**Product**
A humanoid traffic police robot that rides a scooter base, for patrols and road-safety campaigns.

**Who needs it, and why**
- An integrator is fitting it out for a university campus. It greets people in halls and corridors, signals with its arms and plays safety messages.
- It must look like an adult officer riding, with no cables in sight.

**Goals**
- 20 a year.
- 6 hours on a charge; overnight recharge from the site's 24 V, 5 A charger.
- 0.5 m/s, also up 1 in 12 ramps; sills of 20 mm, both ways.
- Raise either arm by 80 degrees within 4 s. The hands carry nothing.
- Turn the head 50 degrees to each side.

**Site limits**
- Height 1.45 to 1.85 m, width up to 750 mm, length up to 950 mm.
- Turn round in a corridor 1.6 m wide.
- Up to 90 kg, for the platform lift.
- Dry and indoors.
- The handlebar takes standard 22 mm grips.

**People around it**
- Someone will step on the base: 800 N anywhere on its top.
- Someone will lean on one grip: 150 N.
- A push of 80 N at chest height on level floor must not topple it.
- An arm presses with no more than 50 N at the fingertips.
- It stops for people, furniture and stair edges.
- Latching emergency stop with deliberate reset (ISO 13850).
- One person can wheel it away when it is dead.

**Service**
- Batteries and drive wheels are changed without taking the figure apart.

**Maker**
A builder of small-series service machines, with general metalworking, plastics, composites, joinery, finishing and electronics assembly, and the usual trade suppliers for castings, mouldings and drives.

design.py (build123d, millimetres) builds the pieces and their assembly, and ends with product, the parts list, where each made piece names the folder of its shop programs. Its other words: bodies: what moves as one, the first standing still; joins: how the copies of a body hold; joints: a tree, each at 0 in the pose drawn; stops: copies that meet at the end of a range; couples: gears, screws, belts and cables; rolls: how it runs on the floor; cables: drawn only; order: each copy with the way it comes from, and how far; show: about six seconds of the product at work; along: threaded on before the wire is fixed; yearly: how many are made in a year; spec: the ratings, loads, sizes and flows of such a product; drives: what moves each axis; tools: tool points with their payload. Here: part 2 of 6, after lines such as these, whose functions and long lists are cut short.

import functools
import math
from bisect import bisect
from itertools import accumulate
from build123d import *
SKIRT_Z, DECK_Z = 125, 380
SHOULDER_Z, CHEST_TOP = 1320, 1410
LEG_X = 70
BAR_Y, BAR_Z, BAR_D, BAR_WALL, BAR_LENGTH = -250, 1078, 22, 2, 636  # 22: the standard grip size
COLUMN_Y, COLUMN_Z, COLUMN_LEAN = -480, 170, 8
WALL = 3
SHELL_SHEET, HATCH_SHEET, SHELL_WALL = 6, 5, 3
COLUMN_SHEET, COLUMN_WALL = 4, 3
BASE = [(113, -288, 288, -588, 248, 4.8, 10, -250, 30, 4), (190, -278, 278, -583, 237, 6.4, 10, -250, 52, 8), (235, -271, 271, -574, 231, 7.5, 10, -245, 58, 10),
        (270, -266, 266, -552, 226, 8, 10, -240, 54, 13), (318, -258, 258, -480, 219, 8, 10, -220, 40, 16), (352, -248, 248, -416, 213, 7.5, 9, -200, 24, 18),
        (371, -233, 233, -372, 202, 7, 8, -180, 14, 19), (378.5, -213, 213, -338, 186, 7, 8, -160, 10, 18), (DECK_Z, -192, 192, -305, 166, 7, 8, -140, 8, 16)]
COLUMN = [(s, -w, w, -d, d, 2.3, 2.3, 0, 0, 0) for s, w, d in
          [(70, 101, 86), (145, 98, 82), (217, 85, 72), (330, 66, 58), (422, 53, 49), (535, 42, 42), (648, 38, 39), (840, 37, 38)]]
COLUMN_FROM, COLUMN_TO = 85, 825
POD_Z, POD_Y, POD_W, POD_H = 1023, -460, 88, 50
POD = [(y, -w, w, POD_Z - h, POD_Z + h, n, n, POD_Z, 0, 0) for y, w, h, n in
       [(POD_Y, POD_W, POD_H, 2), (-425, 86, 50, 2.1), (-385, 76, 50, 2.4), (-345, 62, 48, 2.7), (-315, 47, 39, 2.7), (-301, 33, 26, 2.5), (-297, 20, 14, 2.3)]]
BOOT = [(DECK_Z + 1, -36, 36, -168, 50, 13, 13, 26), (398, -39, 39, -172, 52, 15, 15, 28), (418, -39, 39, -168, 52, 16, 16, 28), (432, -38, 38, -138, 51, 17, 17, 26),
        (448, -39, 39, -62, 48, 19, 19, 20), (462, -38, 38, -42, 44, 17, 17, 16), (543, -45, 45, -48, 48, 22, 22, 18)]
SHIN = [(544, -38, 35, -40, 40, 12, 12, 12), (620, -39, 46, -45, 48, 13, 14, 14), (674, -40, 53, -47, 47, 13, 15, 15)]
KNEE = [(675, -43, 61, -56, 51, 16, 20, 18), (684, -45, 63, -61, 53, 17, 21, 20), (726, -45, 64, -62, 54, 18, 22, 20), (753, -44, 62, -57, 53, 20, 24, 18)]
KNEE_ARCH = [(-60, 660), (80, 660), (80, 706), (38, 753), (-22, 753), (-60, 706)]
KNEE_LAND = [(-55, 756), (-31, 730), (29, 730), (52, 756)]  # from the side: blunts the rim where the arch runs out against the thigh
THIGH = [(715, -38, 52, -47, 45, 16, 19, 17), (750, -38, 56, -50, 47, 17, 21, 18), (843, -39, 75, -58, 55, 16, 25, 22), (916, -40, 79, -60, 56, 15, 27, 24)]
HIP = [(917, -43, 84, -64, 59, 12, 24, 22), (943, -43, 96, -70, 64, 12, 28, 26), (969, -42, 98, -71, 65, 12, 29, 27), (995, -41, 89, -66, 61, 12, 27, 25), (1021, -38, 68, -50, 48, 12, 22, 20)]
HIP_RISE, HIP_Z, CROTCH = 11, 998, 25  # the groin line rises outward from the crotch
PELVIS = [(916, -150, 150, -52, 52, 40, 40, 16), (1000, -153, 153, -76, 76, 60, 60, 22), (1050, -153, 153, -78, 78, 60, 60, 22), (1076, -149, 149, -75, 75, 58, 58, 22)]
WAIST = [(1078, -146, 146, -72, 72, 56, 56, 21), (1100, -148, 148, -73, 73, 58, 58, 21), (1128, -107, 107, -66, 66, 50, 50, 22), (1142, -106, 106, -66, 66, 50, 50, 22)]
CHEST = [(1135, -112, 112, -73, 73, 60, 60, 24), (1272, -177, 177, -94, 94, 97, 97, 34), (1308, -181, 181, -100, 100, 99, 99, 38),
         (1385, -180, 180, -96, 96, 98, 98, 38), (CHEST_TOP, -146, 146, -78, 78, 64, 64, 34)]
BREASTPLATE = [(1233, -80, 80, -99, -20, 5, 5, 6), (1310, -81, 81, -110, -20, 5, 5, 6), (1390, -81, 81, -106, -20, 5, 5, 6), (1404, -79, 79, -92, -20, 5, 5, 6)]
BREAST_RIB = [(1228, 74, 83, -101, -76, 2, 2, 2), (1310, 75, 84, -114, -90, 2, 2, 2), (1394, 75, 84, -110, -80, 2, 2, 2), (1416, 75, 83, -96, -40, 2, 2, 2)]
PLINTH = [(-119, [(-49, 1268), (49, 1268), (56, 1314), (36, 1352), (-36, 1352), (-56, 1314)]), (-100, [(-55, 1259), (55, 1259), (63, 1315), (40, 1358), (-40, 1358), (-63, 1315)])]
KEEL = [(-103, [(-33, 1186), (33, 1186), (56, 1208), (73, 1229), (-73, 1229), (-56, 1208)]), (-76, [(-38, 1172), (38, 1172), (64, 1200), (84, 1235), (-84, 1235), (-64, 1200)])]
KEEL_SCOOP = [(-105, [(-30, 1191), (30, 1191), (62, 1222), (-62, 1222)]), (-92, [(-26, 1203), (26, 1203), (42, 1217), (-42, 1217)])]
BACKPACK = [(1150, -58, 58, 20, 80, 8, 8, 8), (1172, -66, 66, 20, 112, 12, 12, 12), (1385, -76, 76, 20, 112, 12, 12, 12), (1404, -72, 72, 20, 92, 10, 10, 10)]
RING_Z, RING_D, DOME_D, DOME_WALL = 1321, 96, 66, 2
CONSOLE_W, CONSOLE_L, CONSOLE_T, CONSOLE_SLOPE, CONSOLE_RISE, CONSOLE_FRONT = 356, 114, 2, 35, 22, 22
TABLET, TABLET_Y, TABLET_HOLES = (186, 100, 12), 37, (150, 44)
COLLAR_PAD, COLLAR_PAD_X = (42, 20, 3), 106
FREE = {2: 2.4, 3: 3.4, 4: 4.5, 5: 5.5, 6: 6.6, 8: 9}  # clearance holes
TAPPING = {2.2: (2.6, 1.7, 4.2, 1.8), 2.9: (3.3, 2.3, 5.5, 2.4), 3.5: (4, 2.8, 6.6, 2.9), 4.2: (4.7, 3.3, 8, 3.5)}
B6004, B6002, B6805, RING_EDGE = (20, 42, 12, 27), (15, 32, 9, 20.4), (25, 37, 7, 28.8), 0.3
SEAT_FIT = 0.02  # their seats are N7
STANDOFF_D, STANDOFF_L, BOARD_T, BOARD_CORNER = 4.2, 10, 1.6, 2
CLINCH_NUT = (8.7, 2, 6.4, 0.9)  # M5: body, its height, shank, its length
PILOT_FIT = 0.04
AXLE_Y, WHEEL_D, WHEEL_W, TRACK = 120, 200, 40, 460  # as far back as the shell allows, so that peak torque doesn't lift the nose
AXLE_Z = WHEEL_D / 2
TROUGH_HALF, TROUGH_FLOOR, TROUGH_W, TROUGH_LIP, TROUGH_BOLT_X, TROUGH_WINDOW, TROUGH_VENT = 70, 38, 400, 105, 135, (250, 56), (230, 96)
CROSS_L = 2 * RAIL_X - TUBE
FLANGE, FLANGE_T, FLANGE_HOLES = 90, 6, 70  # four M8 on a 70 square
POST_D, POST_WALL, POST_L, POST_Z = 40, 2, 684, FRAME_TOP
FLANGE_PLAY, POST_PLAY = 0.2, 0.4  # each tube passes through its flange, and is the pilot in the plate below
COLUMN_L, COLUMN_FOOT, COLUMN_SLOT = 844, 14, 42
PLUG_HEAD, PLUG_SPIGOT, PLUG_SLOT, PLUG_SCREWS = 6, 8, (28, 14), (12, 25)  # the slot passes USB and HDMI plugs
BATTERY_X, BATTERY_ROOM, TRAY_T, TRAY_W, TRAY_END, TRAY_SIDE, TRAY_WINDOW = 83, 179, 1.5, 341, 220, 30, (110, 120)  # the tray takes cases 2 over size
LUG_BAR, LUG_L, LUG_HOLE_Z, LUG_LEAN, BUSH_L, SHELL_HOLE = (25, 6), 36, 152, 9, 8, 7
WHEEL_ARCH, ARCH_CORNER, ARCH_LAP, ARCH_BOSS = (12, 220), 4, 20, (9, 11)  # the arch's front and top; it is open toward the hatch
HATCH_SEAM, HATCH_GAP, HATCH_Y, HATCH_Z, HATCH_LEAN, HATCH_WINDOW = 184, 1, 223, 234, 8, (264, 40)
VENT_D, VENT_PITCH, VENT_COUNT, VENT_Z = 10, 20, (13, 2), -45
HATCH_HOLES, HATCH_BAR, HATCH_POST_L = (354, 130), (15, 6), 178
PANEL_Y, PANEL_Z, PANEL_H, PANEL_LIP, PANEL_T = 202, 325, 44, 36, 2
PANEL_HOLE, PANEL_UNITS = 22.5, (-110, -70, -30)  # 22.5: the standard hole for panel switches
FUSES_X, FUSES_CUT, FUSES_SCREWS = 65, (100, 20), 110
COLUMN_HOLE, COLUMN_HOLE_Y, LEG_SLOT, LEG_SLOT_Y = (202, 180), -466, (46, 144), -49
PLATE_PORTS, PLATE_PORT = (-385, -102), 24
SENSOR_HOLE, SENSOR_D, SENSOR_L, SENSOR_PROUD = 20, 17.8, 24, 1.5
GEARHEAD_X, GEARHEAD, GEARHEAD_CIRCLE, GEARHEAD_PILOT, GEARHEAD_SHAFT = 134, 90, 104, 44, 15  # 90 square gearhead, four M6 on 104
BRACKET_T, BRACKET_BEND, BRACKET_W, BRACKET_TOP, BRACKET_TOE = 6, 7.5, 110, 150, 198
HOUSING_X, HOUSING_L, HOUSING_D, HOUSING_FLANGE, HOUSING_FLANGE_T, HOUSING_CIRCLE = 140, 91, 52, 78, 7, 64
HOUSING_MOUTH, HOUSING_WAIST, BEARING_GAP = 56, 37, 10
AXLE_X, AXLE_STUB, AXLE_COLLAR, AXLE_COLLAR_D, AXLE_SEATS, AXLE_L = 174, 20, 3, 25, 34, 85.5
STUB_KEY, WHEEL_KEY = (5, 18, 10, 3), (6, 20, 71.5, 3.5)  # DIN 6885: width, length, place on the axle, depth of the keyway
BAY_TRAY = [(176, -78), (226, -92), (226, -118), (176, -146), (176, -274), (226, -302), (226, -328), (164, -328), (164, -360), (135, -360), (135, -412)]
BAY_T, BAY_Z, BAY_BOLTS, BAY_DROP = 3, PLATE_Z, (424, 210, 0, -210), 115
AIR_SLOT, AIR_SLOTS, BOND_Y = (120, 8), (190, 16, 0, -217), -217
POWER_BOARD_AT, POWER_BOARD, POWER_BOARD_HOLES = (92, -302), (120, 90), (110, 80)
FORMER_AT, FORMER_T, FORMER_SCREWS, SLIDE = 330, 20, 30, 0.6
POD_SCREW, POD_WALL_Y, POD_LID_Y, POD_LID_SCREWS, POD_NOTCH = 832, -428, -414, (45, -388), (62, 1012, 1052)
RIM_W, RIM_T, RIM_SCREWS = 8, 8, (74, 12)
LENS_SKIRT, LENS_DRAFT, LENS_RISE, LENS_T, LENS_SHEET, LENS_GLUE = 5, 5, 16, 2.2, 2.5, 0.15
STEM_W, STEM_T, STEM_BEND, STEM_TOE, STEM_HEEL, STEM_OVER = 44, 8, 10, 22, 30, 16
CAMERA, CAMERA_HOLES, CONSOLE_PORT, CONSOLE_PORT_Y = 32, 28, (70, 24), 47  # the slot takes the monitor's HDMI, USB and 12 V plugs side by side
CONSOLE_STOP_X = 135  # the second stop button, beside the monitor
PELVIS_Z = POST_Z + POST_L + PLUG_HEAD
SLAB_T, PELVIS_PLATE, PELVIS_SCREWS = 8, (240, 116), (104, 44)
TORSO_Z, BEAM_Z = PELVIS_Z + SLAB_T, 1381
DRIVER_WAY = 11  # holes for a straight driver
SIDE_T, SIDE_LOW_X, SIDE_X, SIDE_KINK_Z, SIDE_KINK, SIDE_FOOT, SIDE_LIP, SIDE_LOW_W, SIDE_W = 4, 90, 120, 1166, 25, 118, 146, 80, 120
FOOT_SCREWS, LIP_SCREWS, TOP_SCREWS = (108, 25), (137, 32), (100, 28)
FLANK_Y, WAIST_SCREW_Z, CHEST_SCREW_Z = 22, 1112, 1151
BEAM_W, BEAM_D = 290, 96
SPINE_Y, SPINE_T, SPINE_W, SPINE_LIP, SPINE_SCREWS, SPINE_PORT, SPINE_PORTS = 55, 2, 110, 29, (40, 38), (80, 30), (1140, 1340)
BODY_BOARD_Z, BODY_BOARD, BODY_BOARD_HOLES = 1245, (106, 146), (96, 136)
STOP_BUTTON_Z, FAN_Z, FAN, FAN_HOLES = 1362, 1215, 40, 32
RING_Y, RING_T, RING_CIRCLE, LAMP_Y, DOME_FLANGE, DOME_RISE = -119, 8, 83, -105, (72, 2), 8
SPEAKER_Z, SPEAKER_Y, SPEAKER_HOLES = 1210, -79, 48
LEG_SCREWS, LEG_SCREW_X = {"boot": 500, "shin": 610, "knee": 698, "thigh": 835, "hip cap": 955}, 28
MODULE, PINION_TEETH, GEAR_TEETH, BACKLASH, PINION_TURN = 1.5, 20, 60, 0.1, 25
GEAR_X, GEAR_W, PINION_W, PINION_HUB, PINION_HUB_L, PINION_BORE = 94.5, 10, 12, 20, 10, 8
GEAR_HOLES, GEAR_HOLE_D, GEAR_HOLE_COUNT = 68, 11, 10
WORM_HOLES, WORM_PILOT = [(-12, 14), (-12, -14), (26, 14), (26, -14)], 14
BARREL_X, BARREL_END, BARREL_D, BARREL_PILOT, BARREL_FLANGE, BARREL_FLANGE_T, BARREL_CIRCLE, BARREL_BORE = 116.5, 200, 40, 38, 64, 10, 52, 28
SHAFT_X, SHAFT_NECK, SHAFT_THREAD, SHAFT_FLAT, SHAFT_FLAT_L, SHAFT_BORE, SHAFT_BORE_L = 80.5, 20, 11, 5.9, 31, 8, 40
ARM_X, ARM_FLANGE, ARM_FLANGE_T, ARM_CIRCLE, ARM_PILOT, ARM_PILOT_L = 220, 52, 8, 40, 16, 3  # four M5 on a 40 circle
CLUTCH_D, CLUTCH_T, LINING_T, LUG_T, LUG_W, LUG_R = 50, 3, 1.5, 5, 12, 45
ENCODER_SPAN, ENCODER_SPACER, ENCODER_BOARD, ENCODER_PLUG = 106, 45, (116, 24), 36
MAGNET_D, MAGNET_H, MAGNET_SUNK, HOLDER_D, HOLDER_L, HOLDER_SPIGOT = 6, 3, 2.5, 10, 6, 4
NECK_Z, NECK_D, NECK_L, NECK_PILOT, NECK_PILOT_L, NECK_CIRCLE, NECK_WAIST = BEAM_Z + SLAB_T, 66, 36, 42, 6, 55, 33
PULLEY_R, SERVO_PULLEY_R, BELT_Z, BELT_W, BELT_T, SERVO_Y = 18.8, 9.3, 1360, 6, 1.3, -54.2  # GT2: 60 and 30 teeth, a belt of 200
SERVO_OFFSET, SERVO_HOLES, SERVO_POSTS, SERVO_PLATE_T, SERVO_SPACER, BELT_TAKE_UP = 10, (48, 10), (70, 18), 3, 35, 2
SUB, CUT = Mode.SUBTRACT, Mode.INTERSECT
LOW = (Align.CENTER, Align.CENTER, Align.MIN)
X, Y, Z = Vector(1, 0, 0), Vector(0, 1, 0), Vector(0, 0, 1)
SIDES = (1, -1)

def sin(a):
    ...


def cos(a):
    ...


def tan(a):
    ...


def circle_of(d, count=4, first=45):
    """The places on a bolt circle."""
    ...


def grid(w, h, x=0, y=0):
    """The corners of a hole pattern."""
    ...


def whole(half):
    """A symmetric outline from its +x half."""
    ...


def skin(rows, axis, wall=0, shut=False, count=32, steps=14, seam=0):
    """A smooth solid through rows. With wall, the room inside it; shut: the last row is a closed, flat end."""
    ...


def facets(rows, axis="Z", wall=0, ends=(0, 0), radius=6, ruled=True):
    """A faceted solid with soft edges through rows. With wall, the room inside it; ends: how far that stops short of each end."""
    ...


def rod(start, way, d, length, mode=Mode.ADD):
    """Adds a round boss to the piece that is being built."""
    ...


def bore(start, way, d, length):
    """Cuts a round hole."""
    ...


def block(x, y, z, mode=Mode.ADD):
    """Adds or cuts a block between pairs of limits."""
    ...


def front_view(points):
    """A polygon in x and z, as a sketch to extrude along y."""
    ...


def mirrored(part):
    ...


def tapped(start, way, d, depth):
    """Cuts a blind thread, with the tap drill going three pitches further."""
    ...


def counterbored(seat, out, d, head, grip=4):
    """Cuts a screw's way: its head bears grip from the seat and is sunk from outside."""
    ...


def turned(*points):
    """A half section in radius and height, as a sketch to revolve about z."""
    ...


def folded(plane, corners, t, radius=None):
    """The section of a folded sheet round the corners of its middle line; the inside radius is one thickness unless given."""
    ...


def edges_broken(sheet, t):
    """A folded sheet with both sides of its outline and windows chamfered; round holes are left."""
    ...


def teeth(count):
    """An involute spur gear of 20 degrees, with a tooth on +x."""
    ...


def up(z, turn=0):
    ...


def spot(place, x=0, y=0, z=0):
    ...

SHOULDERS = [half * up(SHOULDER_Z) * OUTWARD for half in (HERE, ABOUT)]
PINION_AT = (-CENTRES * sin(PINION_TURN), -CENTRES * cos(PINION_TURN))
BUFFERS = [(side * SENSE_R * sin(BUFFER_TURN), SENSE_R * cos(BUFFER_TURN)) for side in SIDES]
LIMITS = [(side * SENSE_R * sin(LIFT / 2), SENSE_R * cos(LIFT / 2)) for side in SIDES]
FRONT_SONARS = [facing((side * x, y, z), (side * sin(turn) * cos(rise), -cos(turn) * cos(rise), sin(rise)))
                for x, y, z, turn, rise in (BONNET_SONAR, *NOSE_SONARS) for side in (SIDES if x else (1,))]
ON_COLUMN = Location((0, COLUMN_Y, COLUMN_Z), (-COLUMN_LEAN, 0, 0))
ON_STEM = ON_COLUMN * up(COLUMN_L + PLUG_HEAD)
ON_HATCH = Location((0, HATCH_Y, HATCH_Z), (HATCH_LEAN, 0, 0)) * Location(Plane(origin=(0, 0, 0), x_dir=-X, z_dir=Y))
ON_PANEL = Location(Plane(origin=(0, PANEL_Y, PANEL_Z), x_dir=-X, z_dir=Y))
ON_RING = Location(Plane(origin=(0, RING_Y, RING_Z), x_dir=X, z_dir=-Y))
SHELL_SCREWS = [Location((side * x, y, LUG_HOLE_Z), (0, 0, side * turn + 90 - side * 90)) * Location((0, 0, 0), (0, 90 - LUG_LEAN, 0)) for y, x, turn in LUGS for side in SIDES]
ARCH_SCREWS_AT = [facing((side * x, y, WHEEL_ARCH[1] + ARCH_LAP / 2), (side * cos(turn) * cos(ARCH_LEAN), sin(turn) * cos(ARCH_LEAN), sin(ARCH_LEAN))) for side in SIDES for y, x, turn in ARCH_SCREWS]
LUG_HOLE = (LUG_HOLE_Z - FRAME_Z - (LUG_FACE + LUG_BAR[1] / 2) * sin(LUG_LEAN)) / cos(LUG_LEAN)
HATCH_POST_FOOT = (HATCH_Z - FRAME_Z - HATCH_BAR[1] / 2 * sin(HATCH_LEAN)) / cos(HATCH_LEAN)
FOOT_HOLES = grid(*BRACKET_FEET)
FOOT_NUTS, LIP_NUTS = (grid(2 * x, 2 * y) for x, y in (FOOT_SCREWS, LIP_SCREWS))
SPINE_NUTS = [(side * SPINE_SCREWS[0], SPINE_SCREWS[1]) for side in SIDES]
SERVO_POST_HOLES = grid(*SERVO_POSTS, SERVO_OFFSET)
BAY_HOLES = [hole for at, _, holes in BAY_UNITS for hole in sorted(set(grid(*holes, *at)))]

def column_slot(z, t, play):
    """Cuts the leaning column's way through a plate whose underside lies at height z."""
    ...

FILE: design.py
def make_battery_tray():
    """Its floor runs on over the motors, so that the batteries slide out at the tail."""
    t = TRAY_T
    w, front = (TRAY_W - t) / 2, -(BATTERY_ROOM + t) / 2
    with BuildPart() as p:
        extrude(folded(Plane.XZ.offset(-TRAY_END), [(-w, TRAY_SIDE), (-w, t / 2), (w, t / 2), (w, TRAY_SIDE)], t), TRAY_END - front - 8, dir=-Y)
        extrude(folded(Plane.YZ, [(front, TRAY_SIDE), (front, t / 2), (TRAY_END, t / 2)], t), w - 8, both=True)
        with BuildSketch():
            with Locations(*[(side * BATTERY_X, y) for side in SIDES for y in (-10, AXLE_Y + 10)]):
                RectangleRounded(*TRAY_WINDOW, 15)  # the rear pair gives a way to the motors' plugs
        extrude(amount=t, mode=SUB)
    return p.part


def make_service_panel():
    """Stays on the frame when the hatch comes off. z points to the rear."""
    t = PANEL_T
    y = (PANEL_H - t) / 2
    with BuildPart() as p:
        extrude(folded(Plane.YZ, [(-y, -PANEL_LIP), (-y, -t / 2), (y, -t / 2), (y, -PANEL_LIP)], t), CROSS_L / 2, both=True)
        with BuildSketch():
            with Locations(*[(x, 0) for x in PANEL_UNITS]):
                Circle(PANEL_HOLE / 2)
            with Locations((FUSES_X, 0)):
                RectangleRounded(*FUSES_CUT, 2)
                with GridLocations(FUSES_SCREWS, 0, 2, 1):
                    Circle(1.5)  # M3
        extrude(amount=-t, mode=SUB)
    return p.part


@functools.cache
def make_shell_lug():
    """Stands along -x, with its mitred foot on the plate."""
    w, t = LUG_BAR
    lean = t / 2 * tan(LUG_LEAN)
    with BuildPart() as p:
        extrude(front_view([(-lean, -t / 2), (lean, t / 2), (-LUG_L, t / 2), (-LUG_L, -t / 2)]), w / 2, both=True)
        bore((-LUG_HOLE, 0, -t), Z, 6, 2 * t)  # M6
    return p.part


@functools.cache
def make_hatch_post():
    """Stands along y, with its mitred foot on the plate."""
    w, t = HATCH_BAR
    lean = t / 2 * tan(HATCH_LEAN)
    with BuildPart() as p:
        with BuildSketch(Plane.YZ):
            Polygon((lean, -t / 2), (HATCH_POST_L, -t / 2), (HATCH_POST_L, t / 2), (-lean, t / 2), align=None)
        extrude(amount=w / 2, both=True)
        for side in SIDES:
            bore((0, HATCH_POST_FOOT + side * HATCH_HOLES[1] / 2, -t), Z, 5, 2 * t)  # M5
    return p.part


# ================================================================ posts
# Each post is welded in a jig that pins its flange by the bolt holes and clocks its plug by the slot.
def flange_blank():
    with BuildPart() as p:
        with BuildSketch():
            RectangleRounded(FLANGE, FLANGE, 10)
            with GridLocations(FLANGE_HOLES, FLANGE_HOLES, 2, 2):
                Circle(FREE[8] / 2, mode=SUB)
        extrude(amount=FLANGE_T)
    return p.part


@functools.cache
def make_post_flange():
    with BuildPart() as p:
        add(flange_blank())
        bore((0, 0, 0), Z, POST_D + FLANGE_PLAY, FLANGE_T)
    return p.part


def make_column_flange():
    with BuildPart() as p:
        add(flange_blank())
        column_slot(COLUMN_Z - FLANGE_T, FLANGE_T, FLANGE_PLAY)
    return p.part


PLUG_R = POST_D / 2 - POST_WALL - 0.2
PLUG_OUTSIDE = [(PLUG_R - 0.5, -PLUG_SPIGOT), (PLUG_R, 0.5 - PLUG_SPIGOT), (PLUG_R, 0), (POST_D / 2, 0), (POST_D / 2, PLUG_HEAD)]


@functools.cache
def make_post_plug():
    with BuildPart() as p:
        revolve(turned((0, -PLUG_SPIGOT), *PLUG_OUTSIDE, (0, PLUG_HEAD)), Axis.Z)
        with BuildSketch(Plane.XY.offset(PLUG_HEAD)):
            SlotOverall(*PLUG_SLOT)
            with GridLocations(*PLUG_SCREWS, 2, 2):
                Circle(2.5)  # M5
        extrude(amount=-PLUG_HEAD - PLUG_SPIGOT, mode=SUB)
    return p.part


@functools.cache
def make_leg_post():
    with BuildPart() as p:
        Cylinder(POST_D / 2, POST_L, align=LOW)
        bore((0, 0, 0), Z, POST_D - 2 * POST_WALL, POST_L)
        for z in LEG_SCREWS.values():
            bore((0, 0, z - POST_Z), Y, 4, POST_D)  # M4; the screws end flush with the bore, clear of the leads, and bear on plastic at 0.8 N m
    return p.part


def make_column_tube():
    with BuildPart() as p:
        rod((0, 0, -COLUMN_FOOT), Z, POST_D, COLUMN_L + COLUMN_FOOT)
        bore((0, 0, -COLUMN_FOOT), Z, POST_D - 2 * POST_WALL, COLUMN_L + COLUMN_FOOT)
        bore((0, 0, POD_SCREW), -Y, 4, POST_D)  # M4
    return p.part


# ================================================================ wheel drive
@functools.cache
def make_drive_bracket():
    t = BRACKET_T
    x, z = GEARHEAD_X + t / 2, TROUGH_FLOOR + t / 2
    with BuildPart() as p:
        extrude(folded(Plane.XZ, [(x, BRACKET_TOP), (x, z), (BRACKET_TOE, z)], t, BRACKET_BEND), BRACKET_W / 2, both=True)
        with BuildSketch(Plane.YZ.offset(GEARHEAD_X)), Locations((0, AXLE_Z)):
            Circle(GEARHEAD_PILOT / 2 + 0.2)
            with PolarLocations(GEARHEAD_CIRCLE / 2, 4, 45):
                Circle(FREE[6] / 2)
            with PolarLocations(HOUSING_CIRCLE / 2, 4):
                Circle(2.5)  # M5
        extrude(amount=t, mode=SUB)
        for x, y in FOOT_HOLES:
            bore((x, y, TROUGH_FLOOR), Z, 6, t)  # M6
    return p.part


SEAT_R, INNER_SEAT = (B6004[1] - SEAT_FIT) / 2, HOUSING_L - B6004[2] - BEARING_GAP
MOUTH_R = GEARHEAD_PILOT / 2 + 0.05
HOUSING_OUTSIDE = [(HOUSING_FLANGE / 2 - 0.5, 0), (HOUSING_FLANGE / 2, 0.5), (HOUSING_FLANGE / 2, HOUSING_FLANGE_T), (HOUSING_D / 2, HOUSING_FLANGE_T),
                   (HOUSING_D / 2, HOUSING_L - 1), (HOUSING_D / 2 - 1, HOUSING_L)]
HOUSING_INSIDE = [(MOUTH_R + 0.5, 0), (MOUTH_R, 0.5), (MOUTH_R, HOUSING_MOUTH - 1), (SEAT_R, HOUSING_MOUTH), (SEAT_R, INNER_SEAT), (HOUSING_WAIST / 2, INNER_SEAT),
                  (HOUSING_WAIST / 2, INNER_SEAT + BEARING_GAP), (SEAT_R, INNER_SEAT + BEARING_GAP), (SEAT_R, HOUSING_L - 0.5), (SEAT_R + 0.5, HOUSING_L)]


@functools.cache
def make_axle_housing():
    with BuildPart() as p:
        revolve(turned(*HOUSING_OUTSIDE, *HOUSING_INSIDE[::-1]), Axis.Z)
        for x, y in circle_of(HOUSING_CIRCLE, 4, 0):
            bore((x, y, 0), Z, FREE[5], HOUSING_FLANGE_T)
    return p.part


STUB_R, JOURNAL_R, JOURNAL = GEARHEAD_SHAFT / 2 - 0.02, B6004[0] / 2, AXLE_STUB + AXLE_COLLAR
AXLE_OUTSIDE = [(STUB_R - 0.5, 0), (STUB_R, 0.5), (STUB_R, AXLE_STUB), (AXLE_COLLAR_D / 2, AXLE_STUB), (AXLE_COLLAR_D / 2, JOURNAL), (JOURNAL_R, JOURNAL),
                (JOURNAL_R, JOURNAL + AXLE_SEATS), (JOURNAL_R - 0.02, JOURNAL + AXLE_SEATS + 0.5), (JOURNAL_R - 0.02, AXLE_L - 0.5), (JOURNAL_R - 0.5, AXLE_L)]
AXLE_KEYS, AXLE_THREAD = [(STUB_KEY, GEARHEAD_SHAFT / 2), (WHEEL_KEY, JOURNAL_R)], 16


@functools.cache
def make_axle():
    with BuildPart() as p:
        revolve(turned((0, 0), *AXLE_OUTSIDE, (0, AXLE_L)), Axis.Z)
        for (w, length, at, depth), r in AXLE_KEYS:
            with BuildSketch(Plane.YZ.offset(r - depth)), Locations((0, at)):
                SlotOverall(length, w, rotation=90)
            extrude(amount=depth + 1, mode=SUB)
        tapped((0, 0, AXLE_L), -Z, 8, AXLE_THREAD)
    return p.part


def sleeve(d, bore_d, length):
    with BuildPart() as p:
        Cylinder(d / 2, length, align=LOW)
        bore((0, 0, 0), Z, bore_d, length)
    return p.part


AXLE_SPACER = (25, B6004[0] + 0.2, BEARING_GAP)


@functools.cache
def make_axle_spacer():
    return sleeve(*AXLE_SPACER)


# ================================================================ base
def make_electronics_tray():
    """Comes down with all that it carries, and is drawn out sideways between a castor and a drive wheel while the robot stands on the floor."""
    with BuildPart() as p:
        with BuildSketch() as plan:
            Polygon(*whole(BAY_TRAY[::-1]), align=None)
            fillet(plan.vertices(), 3)
            for d, places in ((FREE[8], grid(*BAY_BOLTS)), (FREE[4], BAY_HOLES), (STANDOFF_D, grid(*POWER_BOARD_HOLES, *POWER_BOARD_AT)), (PLATE_PORT, [(0, y) for y in PLATE_PORTS])):
                with Locations(*places):
                    Circle(d / 2, mode=SUB)
            with Locations(*grid(*AIR_SLOTS)):
                SlotOverall(*AIR_SLOT, mode=SUB)
        extrude(amount=BAY_T)
    return p.part


def bare_board(size, holes):
    with BuildPart() as p:
        with BuildSketch():
            RectangleRounded(*size, BOARD_CORNER)
            with Locations(*holes):
                Circle(1.6, mode=SUB)
        extrude(amount=BOARD_T)
    return p.part


def make_power_board():
    return bare_board(POWER_BOARD, grid(*POWER_BOARD_HOLES))


@functools.cache
def base_body(wall=0):
    return skin(BASE, "Z", wall, shut=True, count=64, steps=20, seam=32)


def wheel_arch(gap=0):
    """The arch, seen from the side; it runs on past skirt and seam."""
    with BuildSketch(Plane.YZ) as s, Locations((WHEEL_ARCH[0] + gap, WHEEL_ARCH[1] - gap)):
        RectangleRounded(WHEEL_D, WHEEL_D, ARCH_CORNER, align=(Align.MIN, Align.MAX))
    return s.sketch


def make_base_shell():
    with BuildPart() as p:
        add(base_body())
        add(base_body(SHELL_WALL), mode=SUB)
        block((-400, 400), (-700, HATCH_SEAM), (SKIRT_Z, DECK_Z + 10), CUT)
        with BuildSketch(Plane.XY.offset(DECK_Z + 10)):
            with Locations((0, COLUMN_HOLE_Y)):
                SlotOverall(*COLUMN_HOLE)
            with Locations((0, LEG_SLOT_Y)), GridLocations(2 * LEG_X, 0, 2, 1):
                SlotOverall(*LEG_SLOT[::-1], rotation=90)  # under the boots, so that the shell lifts off along the column
        extrude(amount=-150, mode=SUB)
        for place in SHELL_SCREWS:
            bore(spot(place, z=5), -place.z_axis.direction, SHELL_HOLE, 15)
        for place in FRONT_SONARS:
            bore(spot(place, z=5), -place.z_axis.direction, SENSOR_HOLE, 15)
        extrude(wheel_arch(), 400, both=True, mode=SUB)  # the wheels come off through these arches
        for place in ARCH_SCREWS_AT:
            bore(spot(place, z=5), -place.z_axis.direction, TAPPING[3.5][0], 15)
    return p.part


@functools.cache
def make_left_wheel_cover():
    """Lies flush in its arch; its lap is screwed to the inside of the shell."""
    front, top = WHEEL_ARCH
    with BuildPart() as rebate:
        block((0, 400), (0, HATCH_SEAM + 10), (SKIRT_Z, top + 2 * ARCH_LAP))
        extrude(wheel_arch(HATCH_GAP), 400, mode=SUB)
        add(base_body(SHELL_WALL), mode=SUB)
    with BuildPart() as hollow:
        add(base_body(SHELL_WALL))
        block((0, 400), (0, 400), (0, top - ARCH_LAP / 2), CUT)
    with BuildPart() as p:
        add(base_body())
        block((0, 400), (front + HATCH_GAP, HATCH_SEAM), (SKIRT_Z, top + ARCH_LAP), CUT)
        for room in (base_body(2 * SHELL_WALL), rebate.part, hollow.part):
            add(room, mode=SUB)
        for place in ARCH_SCREWS_AT[:2]:
            inward = -place.z_axis.direction
            rod(spot(place, z=-SHELL_WALL - 1), inward, *ARCH_BOSS)
            bore(place.position, inward, TAPPING[3.5][1], SHELL_WALL + 1 + ARCH_BOSS[1])
    return p.part


def make_right_wheel_cover():
    return mirrored(make_left_wheel_cover())


def tail_body(wall=0):
    """The base's tail, flattened for the hatch's screws."""
    with BuildPart() as p:
        add(base_body(wall))
        split(bisect_by=Plane(ON_HATCH).offset(SHELL_WALL - wall), keep=Keep.BOTTOM)
    return p.part


def make_hatch():
    with BuildPart() as p:
        add(tail_body())
        add(tail_body(SHELL_WALL), mode=SUB)
        block((-400, 400), (HATCH_SEAM + HATCH_GAP, 400), (SKIRT_Z, DECK_Z + 10), CUT)
        with BuildSketch(Plane(ON_HATCH)):
            with GridLocations(*HATCH_HOLES, 2, 2):
                Circle(FREE[5] / 2)
            with Locations((0, VENT_Z)), GridLocations(VENT_PITCH, VENT_PITCH, *VENT_COUNT):
                Circle(VENT_D / 2)
        extrude(amount=2 * SHELL_WALL, both=True, mode=SUB)
        with BuildSketch(Plane(ON_PANEL)):
            RectangleRounded(*HATCH_WINDOW, 8)  # over the service panel
        extrude(amount=HATCH_Y - PANEL_Y, mode=SUB)
    return p.part


# ================================================================ column, pod and handlebar
@functools.cache
def column_body(wall=0):
    return skin(COLUMN, "Z", wall)


SEAM = 0.08  # half the bond line


@functools.cache
def make_column_half():
    with BuildPart() as p:
        add(column_body())
        add(column_body(COLUMN_WALL), mode=SUB)
        block((-150, 150), (SEAM, 150), (COLUMN_FROM, COLUMN_TO - 0.5), CUT)
    return p.part


def former(z):
    with BuildPart() as p:
        add(column_body(COLUMN_WALL + 0.1))
        block((-150, 150), (-150, 150), (z, z + FORMER_T), CUT)
        bore((0, 0, z), Z, POST_D + SLIDE, FORMER_T)
    return p.part


def make_lower_former():
    with BuildPart() as p:
        add(former(FORMER_AT))
        for x, y in circle_of(78, 8, 0):
            bore((x, y, FORMER_AT), Z, 20, FORMER_T)
    return p.part


def make_upper_former():
    with BuildPart() as p:
        add(former(COLUMN_TO - FORMER_T))
        for side in SIDES:
            bore((side * FORMER_SCREWS, 0, COLUMN_TO), -Z, TAPPING[3.5][1], FORMER_T)
    return p.part


@functools.cache
def pod_body(wall=0):
    return skin(POD, "Y", wall, shut=True, count=24)


def pod_shell():
    with BuildPart() as p:
        add(pod_body())
        add(pod_body(WALL), mode=SUB)
        block((-POD_NOTCH[0] / 2, POD_NOTCH[0] / 2), (-335, -280), POD_NOTCH[1:], SUB)  # the stem leaves here
    return p.part


POD_FLOOR, POD_SPLIT = 4, POD_Z + 3
POD_CAMERA_Y = POD_WALL_Y - 4


def make_pod():
    with BuildPart() as inside:
        with Locations(ON_COLUMN):
            with Locations((0, 0, COLUMN_TO - 30)):
                Box(120, 112, 30 + POD_FLOOR, align=LOW)
            with Locations((0, 0, COLUMN_TO)):
                Cylinder(25, COLUMN_L - COLUMN_TO, align=LOW)
        block((-100, 100), (POD_WALL_Y, POD_WALL_Y + WALL), (950, 1100))  # bulkhead
        for side in SIDES:
            rod((side * POD_LID_SCREWS[0], POD_LID_SCREWS[1], POD_SPLIT), -Z, 10, 60)
        add(pod_body(WALL / 2), mode=CUT)
    with BuildPart() as p:
        add(pod_shell())
        block((-100, 100), (POD_LID_Y, -280), (POD_SPLIT, 1100), SUB)
        add(inside.part)
        with BuildSketch(Plane(ON_COLUMN * up(COLUMN_TO))):
            RectangleRounded(77, 79, 30)
        extrude(amount=-40, mode=SUB)
        axis, ahead = ON_COLUMN.z_axis.direction, -ON_COLUMN.y_axis.direction
        bore(spot(ON_COLUMN, z=COLUMN_TO), axis, POST_D + SLIDE, 40)
        bore(spot(ON_COLUMN, z=POD_SCREW), ahead, FREE[4], 24)
        bore(spot(ON_COLUMN, 0, -24, POD_SCREW), ahead, 10, 50)
        bore((0, POD_WALL_Y, POD_Z + 30), Y, 14, WALL)  # camera cable
        for side in SIDES:
            bore(spot(ON_COLUMN, side * FORMER_SCREWS, 0, COLUMN_TO), axis, TAPPING[3.5][0], POD_FLOOR)
            bore((side * POD_LID_SCREWS[0], POD_LID_SCREWS[1], POD_SPLIT), -Z, TAPPING[3.5][1], 14)
            corner = (side * CAMERA_HOLES / 2, POD_CAMERA_Y, POD_Z + side * CAMERA_HOLES / 2)
            rod(corner, Y, 5.5, 5)
            bore(corner, Y, TAPPING[2.2][1], 4 + WALL)
            bore((side * RIM_SCREWS[0], POD_WALL_Y, POD_Z + RIM_SCREWS[1]), Y, TAPPING[2.9][0], WALL)
    return p.part


def make_pod_lid():
    with BuildPart() as bosses:
        for side in SIDES:
            rod((side * POD_LID_SCREWS[0], POD_LID_SCREWS[1], POD_SPLIT), Z, 12, 60)
        add(pod_body(WALL / 2), mode=CUT)
    with BuildPart() as p:
        add(pod_shell())
        block((-100, 100), (POD_LID_Y + 0.6, -280), (POD_SPLIT + 0.6, 1100), CUT)
        add(bosses.part)
        for side in SIDES:
            counterbored((side * POD_LID_SCREWS[0], POD_LID_SCREWS[1], POD_SPLIT), Z, TAPPING[3.5][0], 7.5)
    return p.part


def make_pod_rim():
    with BuildPart() as p:
        with BuildSketch():
            Ellipse(POD_W + 2, POD_H + 2)
            Ellipse(POD_W + 2 - RIM_W, POD_H + 2 - RIM_W, mode=SUB)
        extrude(amount=RIM_T)
        fillet(p.edges().group_by(Axis.Z)[-1], 2.5)
        with BuildSketch():
            Ellipse(POD_W - WALL - 0.8, POD_H - WALL - 0.5)
            Ellipse(POD_W - RIM_W - 1, POD_H - RIM_W - 1, mode=SUB)
        extrude(amount=-3)  # spigot, and the ledge that the lens lies on
        for side in SIDES:  # screwed from behind the bulkhead
            foot = (side * RIM_SCREWS[0], RIM_SCREWS[1], POD_Y - POD_WALL_Y)
            rod(foot, Z, 7.5, POD_WALL_Y - POD_Y)
            bore(foot, Z, TAPPING[2.9][1], 10)
    return p.part


def lens_body(wall=0, sunk=0):
    """An oval dome on a drafted skirt. With wall, the room inside it; sunk: how far the skirt runs on below the rim's ledge."""
    w, h, top = POD_W + 2 - RIM_W - LENS_GLUE - wall, POD_H + 2 - RIM_W - LENS_GLUE - wall, LENS_SKIRT + LENS_RISE - wall
    skirt = LENS_SKIRT - wall / 2
    r, rise = h - skirt * tan(LENS_DRAFT), top - skirt
    with BuildPart() as p:
        with BuildSketch(Plane.XZ):
            with BuildLine() as section:
                Polyline((0, top), (0, -sunk), (h + sunk * tan(LENS_DRAFT), -sunk), (r, skirt))
                RadiusArc((0, top), (r, skirt), (r * r + rise * rise) / (2 * rise))
                fillet(section.vertices().sort_by(Axis.X)[-2], 8 - wall)
            make_face()
        revolve(axis=Axis.Z)
        scale(by=(w / h, 1, 1), about=(0, 0, 0))
    return p.part


def make_pod_lens():
    with BuildPart() as p:
        add(lens_body())
        add(lens_body(LENS_T, 1), mode=SUB)
    return p.part


def make_stem():
    """Bent so that the bar lies on it."""
    t = STEM_T
    bar = (ON_STEM.inverse() * Location((0, BAR_Y, BAR_Z))).position
    dy, dz = bar.Y - STEM_HEEL, bar.Z - t / 2
    lift = math.degrees(math.asin((BAR_D + t) / 2 / math.hypot(dy, dz)))
    angle, length = math.degrees(math.atan2(dz, dy)) - lift, math.hypot(dy, dz) * cos(lift) + STEM_OVER
    with BuildPart() as p:
        extrude(folded(Plane.YZ, [(-STEM_TOE, t / 2), (STEM_HEEL, t / 2), (STEM_HEEL + length * cos(angle), t / 2 + length * sin(angle))], t, STEM_BEND), STEM_W / 2, both=True)
        with BuildSketch():
            SlotOverall(*PLUG_SLOT)
            with GridLocations(*PLUG_SCREWS, 2, 2):
                Circle(FREE[5] / 2)
        extrude(amount=t, mode=SUB)
    return p.part


def make_handlebar():
    return sleeve(BAR_D, BAR_D - 2 * BAR_WALL, BAR_LENGTH)


def folded_console():
    t, rear = CONSOLE_T, CONSOLE_L - CONSOLE_FRONT
    x, z = (CONSOLE_W - t) / 2, CONSOLE_RISE - t / 2
    with BuildPart() as p:
        extrude(folded(Plane.XZ, [(-x, -30), (-x, z), (x, z), (x, -30)], t), CONSOLE_L, both=True)
        with BuildSketch(Plane.YZ) as cheek:
            Polygon((-CONSOLE_FRONT, 30), (-CONSOLE_FRONT, -20), (24, -20), (rear, 4), (rear, 30), align=None)
            fillet(cheek.vertices(), 6)
            Circle(BAR_D / 2 + 0.15, mode=SUB)
        extrude(amount=CONSOLE_W, both=True, mode=CUT)
        for x, y in grid(*TABLET_HOLES, 0, TABLET_Y + 4):
            bore((x, y, CONSOLE_RISE), -Z, FREE[4], t)
        bore((CONSOLE_STOP_X, TABLET_Y, CONSOLE_RISE), -Z, PANEL_HOLE, t)
        with BuildSketch(Plane.XY.offset(CONSOLE_RISE)), Locations((0, CONSOLE_PORT_Y)):
            SlotOverall(*CONSOLE_PORT)
        extrude(amount=-t, mode=SUB)
    return p.part


def make_console():
    return edges_broken(folded_console(), CONSOLE_T)


# ================================================================ legs
# Each cover is a rear half on the post and a front half screwed to it from behind
FRONT, REAR = -1, 1


def groin(x, z):
    return front_view([(x, 880), (x + 200, 880), (x + 200, z + 200 * tan(HIP_RISE)), (x, z)])


def leg_cover(rows, screw_z, room=None, ends=(WALL, WALL), **look):
    """Both halves, before they are parted."""
    with BuildPart() as bosses:
        rod((0, POST_D / 2 - 2, screw_z), Y, 14, 80)
        for side in SIDES:
            rod((side * LEG_SCREW_X, -80, screw_z), Y, 11, 160)
        add(facets(rows, wall=WALL / 2, **look), mode=CUT)
    with BuildPart() as p:
        add(facets(rows, **look))
        add(facets(room or rows, wall=WALL, ends=ends, **look), mode=SUB)
        add(bosses.part)
        bore((0, 0, DECK_Z), Z, POST_D + SLIDE, POST_L)
        counterbored((0, 0, screw_z), Y, FREE[4], 9, POST_D / 2 + 4)
        for side in SIDES:
            counterbored((side * LEG_SCREW_X, 0, screw_z), Y, TAPPING[3.5][0], 7.5)
            bore((side * LEG_SCREW_X, 0, screw_z), -Y, TAPPING[3.5][1], 14)
    return p.part


@functools.cache
def boot():
    return leg_cover(BOOT, LEG_SCREWS["boot"], [BOOT[0], *[(z - WALL, *row) for z, *row in BOOT[1:]]], (WALL, 0))


@functools.cache
def shin():
    return leg_cover(SHIN, LEG_SCREWS["shin"])

@functools.cache
def knee():
    with BuildPart() as p:
        add(leg_cover(KNEE, LEG_SCREWS["knee"], [*KNEE[:2], (THIGH[0][0] - 1, *KNEE[1][1:])], radius=10))
        extrude(front_view(KNEE_ARCH), 100, both=True, mode=CUT)
        add(facets(THIGH[:3], wall=-SLIDE, ends=(-1, 0)), mode=SUB)
        with BuildSketch(Plane.YZ):
            Polygon(*KNEE_LAND, align=None)
        extrude(amount=100, both=True, mode=SUB)
    return p.part


@functools.cache
def thigh():
    return leg_cover(THIGH, LEG_SCREWS["thigh"])


@functools.cache
def hip_cap():
    with BuildPart() as p:
        add(leg_cover(HIP, LEG_SCREWS["hip cap"], ends=(WALL, 0.5), radius=18, ruled=False))
        extrude(groin(CROTCH - LEG_X - 15, HIP_Z - 4), 100, both=True, mode=CUT)
    return p.part


def half_of(cover, side):
    with BuildPart() as p:
        add(cover)
        block((-200, 200), (0, side * 200), (DECK_Z, BAR_Z), CUT)
    return p.part


@functools.cache
def make_boot_front():
    return half_of(boot(), FRONT)


@functools.cache
def make_boot_rear():
    return half_of(boot(), REAR)


def make_left_shin_front():
    return half_of(shin(), FRONT)


def make_left_shin_rear():
    return half_of(shin(), REAR)


def make_left_knee_front():
    return half_of(knee(), FRONT)


def make_left_knee_rear():
    return half_of(knee(), REAR)


def make_left_thigh_front():
    return half_of(thigh(), FRONT)


def make_left_thigh_rear():
    return half_of(thigh(), REAR)


def make_left_hip_cap_front():
    return half_of(hip_cap(), FRONT)


def make_left_hip_cap_rear():
    return half_of(hip_cap(), REAR)


def make_right_shin_front():
    return mirrored(make_left_shin_front())


def make_right_shin_rear():
    return mirrored(make_left_shin_rear())


def make_right_knee_front():
    return mirrored(make_left_knee_front())


def make_right_knee_rear():
    return mirrored(make_left_knee_rear())


def make_right_thigh_front():
    return mirrored(make_left_thigh_front())


def make_right_thigh_rear():
    return mirrored(make_left_thigh_rear())


def make_right_hip_cap_front():
    return mirrored(make_left_hip_cap_front())


def make_right_hip_cap_rear():
    return mirrored(make_left_hip_cap_rear())


def pelvis_body(wall, top):
    with BuildPart() as p:
        add(facets(PELVIS, wall=wall, ends=(wall, top)))
        opening = groin(CROTCH - wall, HIP_Z + 2 + wall)
        for sketch in (opening, opening.mirror(Plane.YZ)):
            extrude(sketch, 100, both=True, mode=SUB)
    return p.part


@functools.cache
def make_pelvis_half():
    x, y = (span / 2 for span in PELVIS_SCREWS)
    with BuildPart() as shelf:
        block((-200, 200), (-100, 100), (PELVIS_Z - WALL - 1, PELVIS_Z - 1))
        for side in SIDES:
            rod((side * x, -y, PELVIS_Z), -Z, 11, 14)
        add(facets(PELVIS, wall=WALL / 2), mode=CUT)
    with BuildPart() as p:
        add(pelvis_body(0, 0))
        add(pelvis_body(WALL, -1), mode=SUB)
        add(shelf.part)
        block((-200, 200), (-0.5, 100), (900, 1100), SUB)
        for side in SIDES:
            bore((side * LEG_X, 0, HIP_Z), Z, POST_D + 2, 60)
            bore((side * x, -y, PELVIS_Z), -Z, TAPPING[4.2][1], 14)
            for u, v in (FOOT_SCREWS, SPINE_SCREWS):  # to the torso's screws, under the hip caps
                bore((side * u, -v, PELVIS_Z), -Z, DRIVER_WAY, PELVIS_Z - HIP_Z)
    return p.part


def flank_bosses(rows, side, z):
    with BuildPart() as p:
        for way in SIDES:
            rod((way * SIDE_LOW_X, side * FLANK_Y, z), X * way, 12, 70)
        add(facets(rows, wall=WALL / 2), mode=CUT)
    return p.part


@functools.cache
def make_waist_half():
    with BuildPart() as p:
        add(facets(WAIST))
        add(facets(WAIST, wall=WALL + 0.5, ends=(-1, -1)), mode=SUB)
        block((-200, 200), (-0.5, 100), (1000, 1200), SUB)
        add(flank_bosses(WAIST, -1, WAIST_SCREW_Z))
        for side in SIDES:
            counterbored((side * SIDE_LOW_X, -FLANK_Y, WAIST_SCREW_Z), X * side, FREE[4], 8)
    return p.part


# ================================================================ torso frame
def make_pelvis_plate():
    with BuildPart() as p:
        with BuildSketch() as s:
            Rectangle(*PELVIS_PLATE)
            chamfer(s.vertices(), 14)
            with GridLocations(2 * LEG_X, 0, 2, 1):
                SlotOverall(*PLUG_SLOT, mode=SUB)
                with GridLocations(*PLUG_SCREWS, 2, 2):
                    Circle(FREE[5] / 2, mode=SUB)
            with Locations(*FOOT_NUTS, *SPINE_NUTS):
                Circle(FREE[5] / 2, mode=SUB)
            with Locations(*grid(*PELVIS_SCREWS)):
                Circle(TAPPING[4.2][0] / 2, mode=SUB)
            with Locations((0, -14)), GridLocations(48, 0, 2, 1):
                SlotOverall(62, 28, rotation=90, mode=SUB)
        extrude(amount=SLAB_T)
    return p.part


@functools.cache
def make_torso_side():
    t = SIDE_T
    low, high, foot, lip = SIDE_LOW_X - t / 2, SIDE_X - t / 2, TORSO_Z + t / 2, BEAM_Z - t / 2
    knee = SIDE_KINK_Z + (high - low) / tan(SIDE_KINK)
    edge = [(SIDE_LOW_W / 2, TORSO_Z - 5), (SIDE_LOW_W / 2, knee + 4), (SIDE_W / 2, knee + 24), (SIDE_W / 2, BEAM_Z - 32), (BEAM_D / 2 - 4, BEAM_Z - 16), (BEAM_D / 2 - 4, BEAM_Z + 5)]
    with BuildPart() as p:
        extrude(folded(Plane.XZ, [(SIDE_FOOT, foot), (low, foot), (low, SIDE_KINK_Z), (high, knee), (high, lip), (SIDE_LIP, lip)], t), SIDE_W, both=True)
        with BuildSketch(Plane.YZ):
            Polygon(*edge, *[(-y, z) for y, z in edge[::-1]], align=None)
        extrude(amount=SIDE_LIP + 5, mode=CUT)
        with BuildSketch(Plane(SHOULDERS[0] * up(SIDE_X))):
            Circle(BARREL_PILOT / 2)  # bored in one set-up with the motor's seat: the two set the gears' centres
            with PolarLocations(BARREL_CIRCLE / 2, 4):
                Circle(FREE[5] / 2)
            with Locations(PINION_AT):
                Circle(WORM_PILOT / 2)
                with Locations(*WORM_HOLES):
                    Circle(FREE[4] / 2)
            with Locations(*LIMITS):
                Circle(2.5)  # M5 x 0.5
            with Locations(*BUFFERS):
                Circle(FREE[6] / 2)
            with GridLocations(ENCODER_SPAN, 0, 2, 1):
                Circle(FREE[3] / 2)
        extrude(amount=-t, mode=SUB)
        for side in SIDES:
            bore((FOOT_SCREWS[0], side * FOOT_SCREWS[1], TORSO_Z), Z, CLINCH_NUT[2], t)
            bore((LIP_SCREWS[0], side * LIP_SCREWS[1], BEAM_Z), -Z, CLINCH_NUT[2], t)
            for z in (WAIST_SCREW_Z, CHEST_SCREW_Z):
                bore((SIDE_LOW_X, side * FLANK_Y, z), -X, 4, t)  # M4
    return p.part


def make_shoulder_beam():
    with BuildPart() as p:
        with BuildSketch() as s:
            Rectangle(BEAM_W, BEAM_D)
            with Locations((SERVO_OFFSET, SERVO_Y + 10)):
                Rectangle(SERVO_POSTS[0] + 16, SERVO_POSTS[1] + 34)
            fillet(s.vertices(), 5)
            Circle(NECK_PILOT / 2 + 0.15, mode=SUB)
            with PolarLocations(NECK_CIRCLE / 2, 4, 45):
                Circle(FREE[4] / 2, mode=SUB)
            with GridLocations(2 * TOP_SCREWS[0], 2 * TOP_SCREWS[1], 2, 2):
                Circle(2.5, mode=SUB)  # M5
            with Locations(*LIP_NUTS, *SPINE_NUTS):
                Circle(FREE[5] / 2, mode=SUB)
            with Locations(*[(x, SERVO_Y + y) for x, y in SERVO_POST_HOLES]):
                Circle(FREE[3] / 2, mode=SUB)
            with GridLocations(136, 0, 2, 1):
                SlotOverall(60, 32, rotation=90, mode=SUB)
        extrude(amount=SLAB_T)
    return p.part


def make_chest_tray():
    t = SPINE_T
    y, low, high = SPINE_Y - t / 2, TORSO_Z + t / 2, BEAM_Z - t / 2
    with BuildPart() as p:
        extrude(folded(Plane.YZ, [(SPINE_LIP, low), (y, low), (y, high), (SPINE_LIP, high)], t), SPINE_W / 2, both=True)
        for x, y in SPINE_NUTS:
            bore((x, y, TORSO_Z), Z, CLINCH_NUT[2], BEAM_Z - TORSO_Z)
        for z in SPINE_PORTS:
            with BuildSketch(Plane.XZ.offset(-SPINE_Y)), Locations((0, z)):
                SlotOverall(*SPINE_PORT)
            extrude(amount=t, mode=SUB)
        for x, z in grid(*BODY_BOARD_HOLES, 0, BODY_BOARD_Z):
            bore((x, SPINE_Y, z), -Y, STANDOFF_D, t)
    return p.part


def make_body_board():
    return bare_board(BODY_BOARD, grid(*BODY_BOARD_HOLES))


# ================================================================ chest
def chest_half(side, hump, radius):
    """Side -1 is the front."""
    with BuildPart() as p:
        add(facets(CHEST))
        add(facets(hump, radius=radius))
        add(facets(CHEST, wall=WALL + 0.3, ends=(-1, WALL)), mode=SUB)
        add(facets(hump, wall=WALL, ends=(WALL + 1, WALL + 1), radius=radius), mode=SUB)
        add(flank_bosses(CHEST, side, CHEST_SCREW_Z))
        block((-200, 200), (side * 0.5, -side * 150), (1100, 1450), SUB)
        bore((0, 0, NECK_Z), Z, NECK_D + 2, 40)
        bore((-200, 0, SHOULDER_Z), X, BARREL_D + 2, 400)
        for way in SIDES:
            top = (way * TOP_SCREWS[0], side * TOP_SCREWS[1], NECK_Z)
            rod(top, Z, 14, CHEST_TOP - NECK_Z - 1)
            with BuildSketch(Plane.XY.offset(CHEST_TOP - 1)), Locations((way * COLLAR_PAD_X, top[1])):
                RectangleRounded(*COLLAR_PAD[:2], 4)
            extrude(amount=COLLAR_PAD[2] + 1)
            bore(top, Z, FREE[5], 40)
            counterbored((way * SIDE_LOW_X, side * FLANK_Y, CHEST_SCREW_Z), X * way, FREE[4], 8)
    return p.part


def make_chest_shell():
    with BuildPart() as trim:
        add(facets(PLINTH, "Y", radius=4))
        add(facets(KEEL, "Y", radius=4))
        rib = facets(BREAST_RIB, radius=2)
        add([rib, rib.mirror(Plane.YZ)])
        add(facets(CHEST, wall=WALL / 2, ends=(0, WALL / 2)), mode=SUB)
        rod((0, RING_Y, RING_Z), Y, RING_D, LAMP_Y - RING_Y)
        with BuildSketch(Plane.XZ.offset(-SPEAKER_Y)), Locations((0, SPEAKER_Z)):
            SlotOverall(SPEAKER_HOLES + 14, 44)
        extrude(amount=10)
    with BuildPart() as p:
        add(chest_half(-1, BREASTPLATE, 3))
        add(trim.part)
        add(facets(KEEL_SCOOP, "Y", radius=3), mode=SUB)
        bore((0, RING_Y, RING_Z), Y, 60, 30)
        bore((0, LAMP_Y, RING_Z), Y, RING_D - 2, 20)
        for x, y in circle_of(RING_CIRCLE, 3, 90):
            bore(spot(ON_RING, x, y), Y, FREE[3], 20)
        with BuildSketch(Plane.XZ.offset(-SPEAKER_Y)), Locations((0, SPEAKER_Z)):
            SlotOverall(SPEAKER_HOLES + 16, 46)
        extrude(amount=-10, mode=SUB)
        bore((0, SPEAKER_Y, SPEAKER_Z), -Y, 34, 8)
        with BuildSketch(Plane.XZ.offset(-SPEAKER_Y + 4)), Locations((0, SPEAKER_Z)), GridLocations(0, 6, 1, 2):
            SlotOverall(34, 2.5)  # sound slots
        extrude(amount=20, mode=SUB)
        for side in SIDES:
            bore((side * SPEAKER_HOLES / 2, SPEAKER_Y, SPEAKER_Z), -Y, TAPPING[2.9][1], 10)
    return p.part


BACK_Y = BACKPACK[1][4]
FAN_Y = BACK_Y - WALL - 6


def make_back_cover():
    with BuildPart() as p:
        add(chest_half(1, BACKPACK, 6))
        bore((0, BACK_Y, STOP_BUTTON_Z), -Y, PANEL_HOLE, WALL)
        for z, count in ((FAN_Z, 5), (FAN_Z + 75, 7)):
            with BuildSketch(Plane.XZ.offset(-BACK_Y)), Locations((0, z)), GridLocations(0, 6, 1, count):
                SlotOverall(24 if z == FAN_Z else 90, 3)  # air out, air in
            extrude(amount=WALL, mode=SUB)
        block((-FAN / 2 - 1, FAN / 2 + 1), (FAN_Y, BACK_Y - WALL), (FAN_Z - FAN / 2 - 1, FAN_Z + FAN / 2 + 1))
        bore((0, FAN_Y, FAN_Z), Y, FAN - 3, BACK_Y - WALL - FAN_Y)  # the fan's duct
        for side in SIDES:
            corner = (side * FAN_HOLES / 2, FAN_Y, FAN_Z + side * FAN_HOLES / 2)
            bore(corner, Y, TAPPING[2.9][1], 7.5)
    return p.part


RING_OUTSIDE = [(RING_D / 2, 0), (RING_D / 2, RING_T - 3), (RING_D / 2 - 3, RING_T)]
RING_INSIDE = [(DOME_FLANGE[0] / 2 + 0.2, 0), (DOME_FLANGE[0] / 2 + 0.2, DOME_FLANGE[1]), (DOME_D / 2 + 0.2, DOME_FLANGE[1]), (DOME_D / 2 + 0.2, RING_T - 3), (DOME_D / 2 + 3.2, RING_T)]
RING_THREAD = 4.9


def make_chest_ring():
    with BuildPart() as p:
        revolve(turned(*RING_OUTSIDE, *RING_INSIDE[::-1]), Axis.Z)
        for x, y in circle_of(RING_CIRCLE, 3, 90):
            tapped((x, y, 0), Z, 3, RING_THREAD)
    return p.part


DOME_EDGE = [(DOME_FLANGE[0] / 2, 0), (DOME_FLANGE[0] / 2, DOME_FLANGE[1]), (DOME_D / 2, DOME_FLANGE[1]), (DOME_D / 2, RING_T - 3)]
DOME_R = ((DOME_D / 2) ** 2 + DOME_RISE ** 2) / (2 * DOME_RISE)
# The hollow: a flat in the middle, where it is drilled, and a curve to its side.
DOME_TOP, DOME_FLAT, HOLLOW_R = RING_T - 3 + DOME_RISE, 10, DOME_R - DOME_WALL
DOME_HOLLOW = [(r, DOME_TOP - DOME_R + math.sqrt(HOLLOW_R ** 2 - r * r)) for r in (DOME_FLAT, DOME_D / 2 - DOME_WALL)]


def make_chest_dome():
    """As thin as the visor, so that the lamp shines through its tint."""
    flat, side = DOME_HOLLOW
    with BuildPart() as p:
        with BuildSketch(Plane.XZ):
            with BuildLine():
                Polyline((0, DOME_TOP), (0, flat[1]), flat)
                RadiusArc(flat, side, HOLLOW_R)
                Polyline(side, (side[0], 0), *DOME_EDGE)
                RadiusArc((0, DOME_TOP), DOME_EDGE[-1], DOME_R)
            make_face()
        revolve(axis=Axis.Z)
    return p.part


# ================================================================ shoulder
BARREL_L, BARREL_FACE, BALL_R = BARREL_END - BARREL_X, SIDE_X - BARREL_X, (B6002[1] - SEAT_FIT) / 2
PILOT_R = (BARREL_PILOT - PILOT_FIT) / 2
BARREL_OUTSIDE = [(PILOT_R - 0.5, 0), (PILOT_R, 0.5), (PILOT_R, BARREL_FACE), (BARREL_FLANGE / 2, BARREL_FACE),
                  (BARREL_FLANGE / 2, BARREL_FACE + BARREL_FLANGE_T), (BARREL_D / 2, BARREL_FACE + BARREL_FLANGE_T), (BARREL_D / 2, BARREL_L - 1), (BARREL_D / 2 - 1, BARREL_L)]
BARREL_INSIDE = [(BALL_R + 0.5, 0), (BALL_R, 0.5), (BALL_R, B6002[2]), (BARREL_BORE / 2, B6002[2]),
                 (BARREL_BORE / 2, BARREL_L - B6002[2]), (BALL_R, BARREL_L - B6002[2]), (BALL_R, BARREL_L - 0.5), (BALL_R + 0.5, BARREL_L)]


@functools.cache
def make_shoulder_housing():
    with BuildPart() as p:
        revolve(turned(*BARREL_OUTSIDE, *BARREL_INSIDE[::-1]), Axis.Z)
        for x, y in circle_of(BARREL_CIRCLE, 4, 0):
            bore((x, y, BARREL_FACE), Z, 5, BARREL_FLANGE_T)  # M5
    return p.part


SHAFT_R, SHAFT_FACE = B6002[0] / 2, ARM_X - SHAFT_X
SHAFT_L, SHAFT_BACK = SHAFT_FACE + ARM_PILOT_L, SHAFT_FACE - ARM_FLANGE_T
SHAFT_OUTSIDE = [(SHAFT_R - 0.8, 0), (SHAFT_R, 0.8), (SHAFT_R, BARREL_END - SHAFT_X), (SHAFT_NECK / 2, BARREL_END - SHAFT_X), (SHAFT_NECK / 2, SHAFT_BACK),
                 (ARM_FLANGE / 2, SHAFT_BACK), (ARM_FLANGE / 2, SHAFT_FACE), (ARM_PILOT / 2, SHAFT_FACE), (ARM_PILOT / 2, SHAFT_L - 0.5), (ARM_PILOT / 2 - 0.5, SHAFT_L)]


@functools.cache
def make_shoulder_shaft():
    """M15 x 1 at its inner end. Two flats drive both clutch plates, and the tab washer's tongue bears on one."""
    with BuildPart() as p:
        revolve(turned((0, 0), *SHAFT_OUTSIDE, (0, SHAFT_L)), Axis.Z)
        for side in SIDES:
            block((side * SHAFT_FLAT, side * 10), (-10, 10), (0, SHAFT_FLAT_L), SUB)
        bore((0, 0, 0), Z, MAGNET_D, HOLDER_SPIGOT + 1)
        bore((0, 0, SHAFT_L), -Z, SHAFT_BORE, SHAFT_BORE_L)
        for x, y in circle_of(ARM_CIRCLE, 4, 0):
            bore((x, y, SHAFT_BACK), Z, 5, ARM_FLANGE_T)  # M5
    return p.part


HOLDER_OUTSIDE = [(HOLDER_D / 2, -HOLDER_L), (HOLDER_D / 2, 0), (MAGNET_D / 2 - 0.03, 0), (MAGNET_D / 2 - 0.03, HOLDER_SPIGOT - 0.4), (MAGNET_D / 2 - 0.43, HOLDER_SPIGOT)]


@functools.cache
def make_magnet_holder():
    """Keeps the magnet off the steel shaft, which would short its field."""
    with BuildPart() as p:
        revolve(turned((0, -HOLDER_L), *HOLDER_OUTSIDE, (0, HOLDER_SPIGOT)), Axis.Z)
        bore((0, 0, -HOLDER_L), Z, MAGNET_D + 0.1, MAGNET_SUNK)
    return p.part


LUG_X = GEAR_X + GEAR_W + LINING_T
PRESSURE_X = GEAR_X - LINING_T - CLUTCH_T
LONG_SPACER = (SHAFT_NECK, B6002[0] + 0.5, BARREL_L - 2 * B6002[2])
SHORT_SPACER = (SHAFT_NECK, B6002[0] + 0.2, BARREL_X - LUG_X - LUG_T)


@functools.cache
def make_long_spacer():
    return sleeve(*LONG_SPACER)


@functools.cache
def make_short_spacer():
    return sleeve(*SHORT_SPACER)


def clutch_plate(lug):
    with BuildSketch() as drive:
        Circle(SHAFT_R + 0.1)
        Rectangle(2 * (SHAFT_FLAT + 0.1), 20, mode=CUT)
    with BuildPart() as p:
        with BuildSketch():
            Circle(CLUTCH_D / 2)
            if lug:
                with Locations((LUG_R / 2, 0)):
                    RectangleRounded(LUG_R, LUG_W, 2)
            add(drive.sketch, mode=SUB)
        extrude(amount=LUG_T if lug else CLUTCH_T)
    return p.part


@functools.cache
def make_lug_plate():
    return clutch_plate(True)


@functools.cache
def make_pressure_plate():
    return clutch_plate(False)


GEAR_BORE = B6002[0] + 0.03


@functools.cache
def make_shoulder_gear():
    with BuildPart() as p:
        extrude(teeth(GEAR_TEETH), GEAR_W)
        bore((0, 0, 0), Z, GEAR_BORE, GEAR_W)
        for x, y in circle_of(GEAR_HOLES, GEAR_HOLE_COUNT, 0):
            bore((x, y, 0), Z, GEAR_HOLE_D, GEAR_W)
    return p.part


@functools.cache
def make_shoulder_pinion():
    with BuildPart() as p:
        extrude(teeth(PINION_TEETH), PINION_W)
        rod((0, 0, PINION_W), Z, PINION_HUB, PINION_HUB_L)
        bore((0, 0, 0), Z, PINION_BORE, PINION_W + PINION_HUB_L)
        bore((0, 0, PINION_W + PINION_HUB_L / 2), -X, 5, PINION_HUB)  # M5, onto the motor's flat
    return p.part


@functools.cache
def make_encoder_board():
    return bare_board(ENCODER_BOARD, [(side * ENCODER_SPAN / 2, 0) for side in SIDES])


# ================================================================ arm
EDGE_THREAD = 9
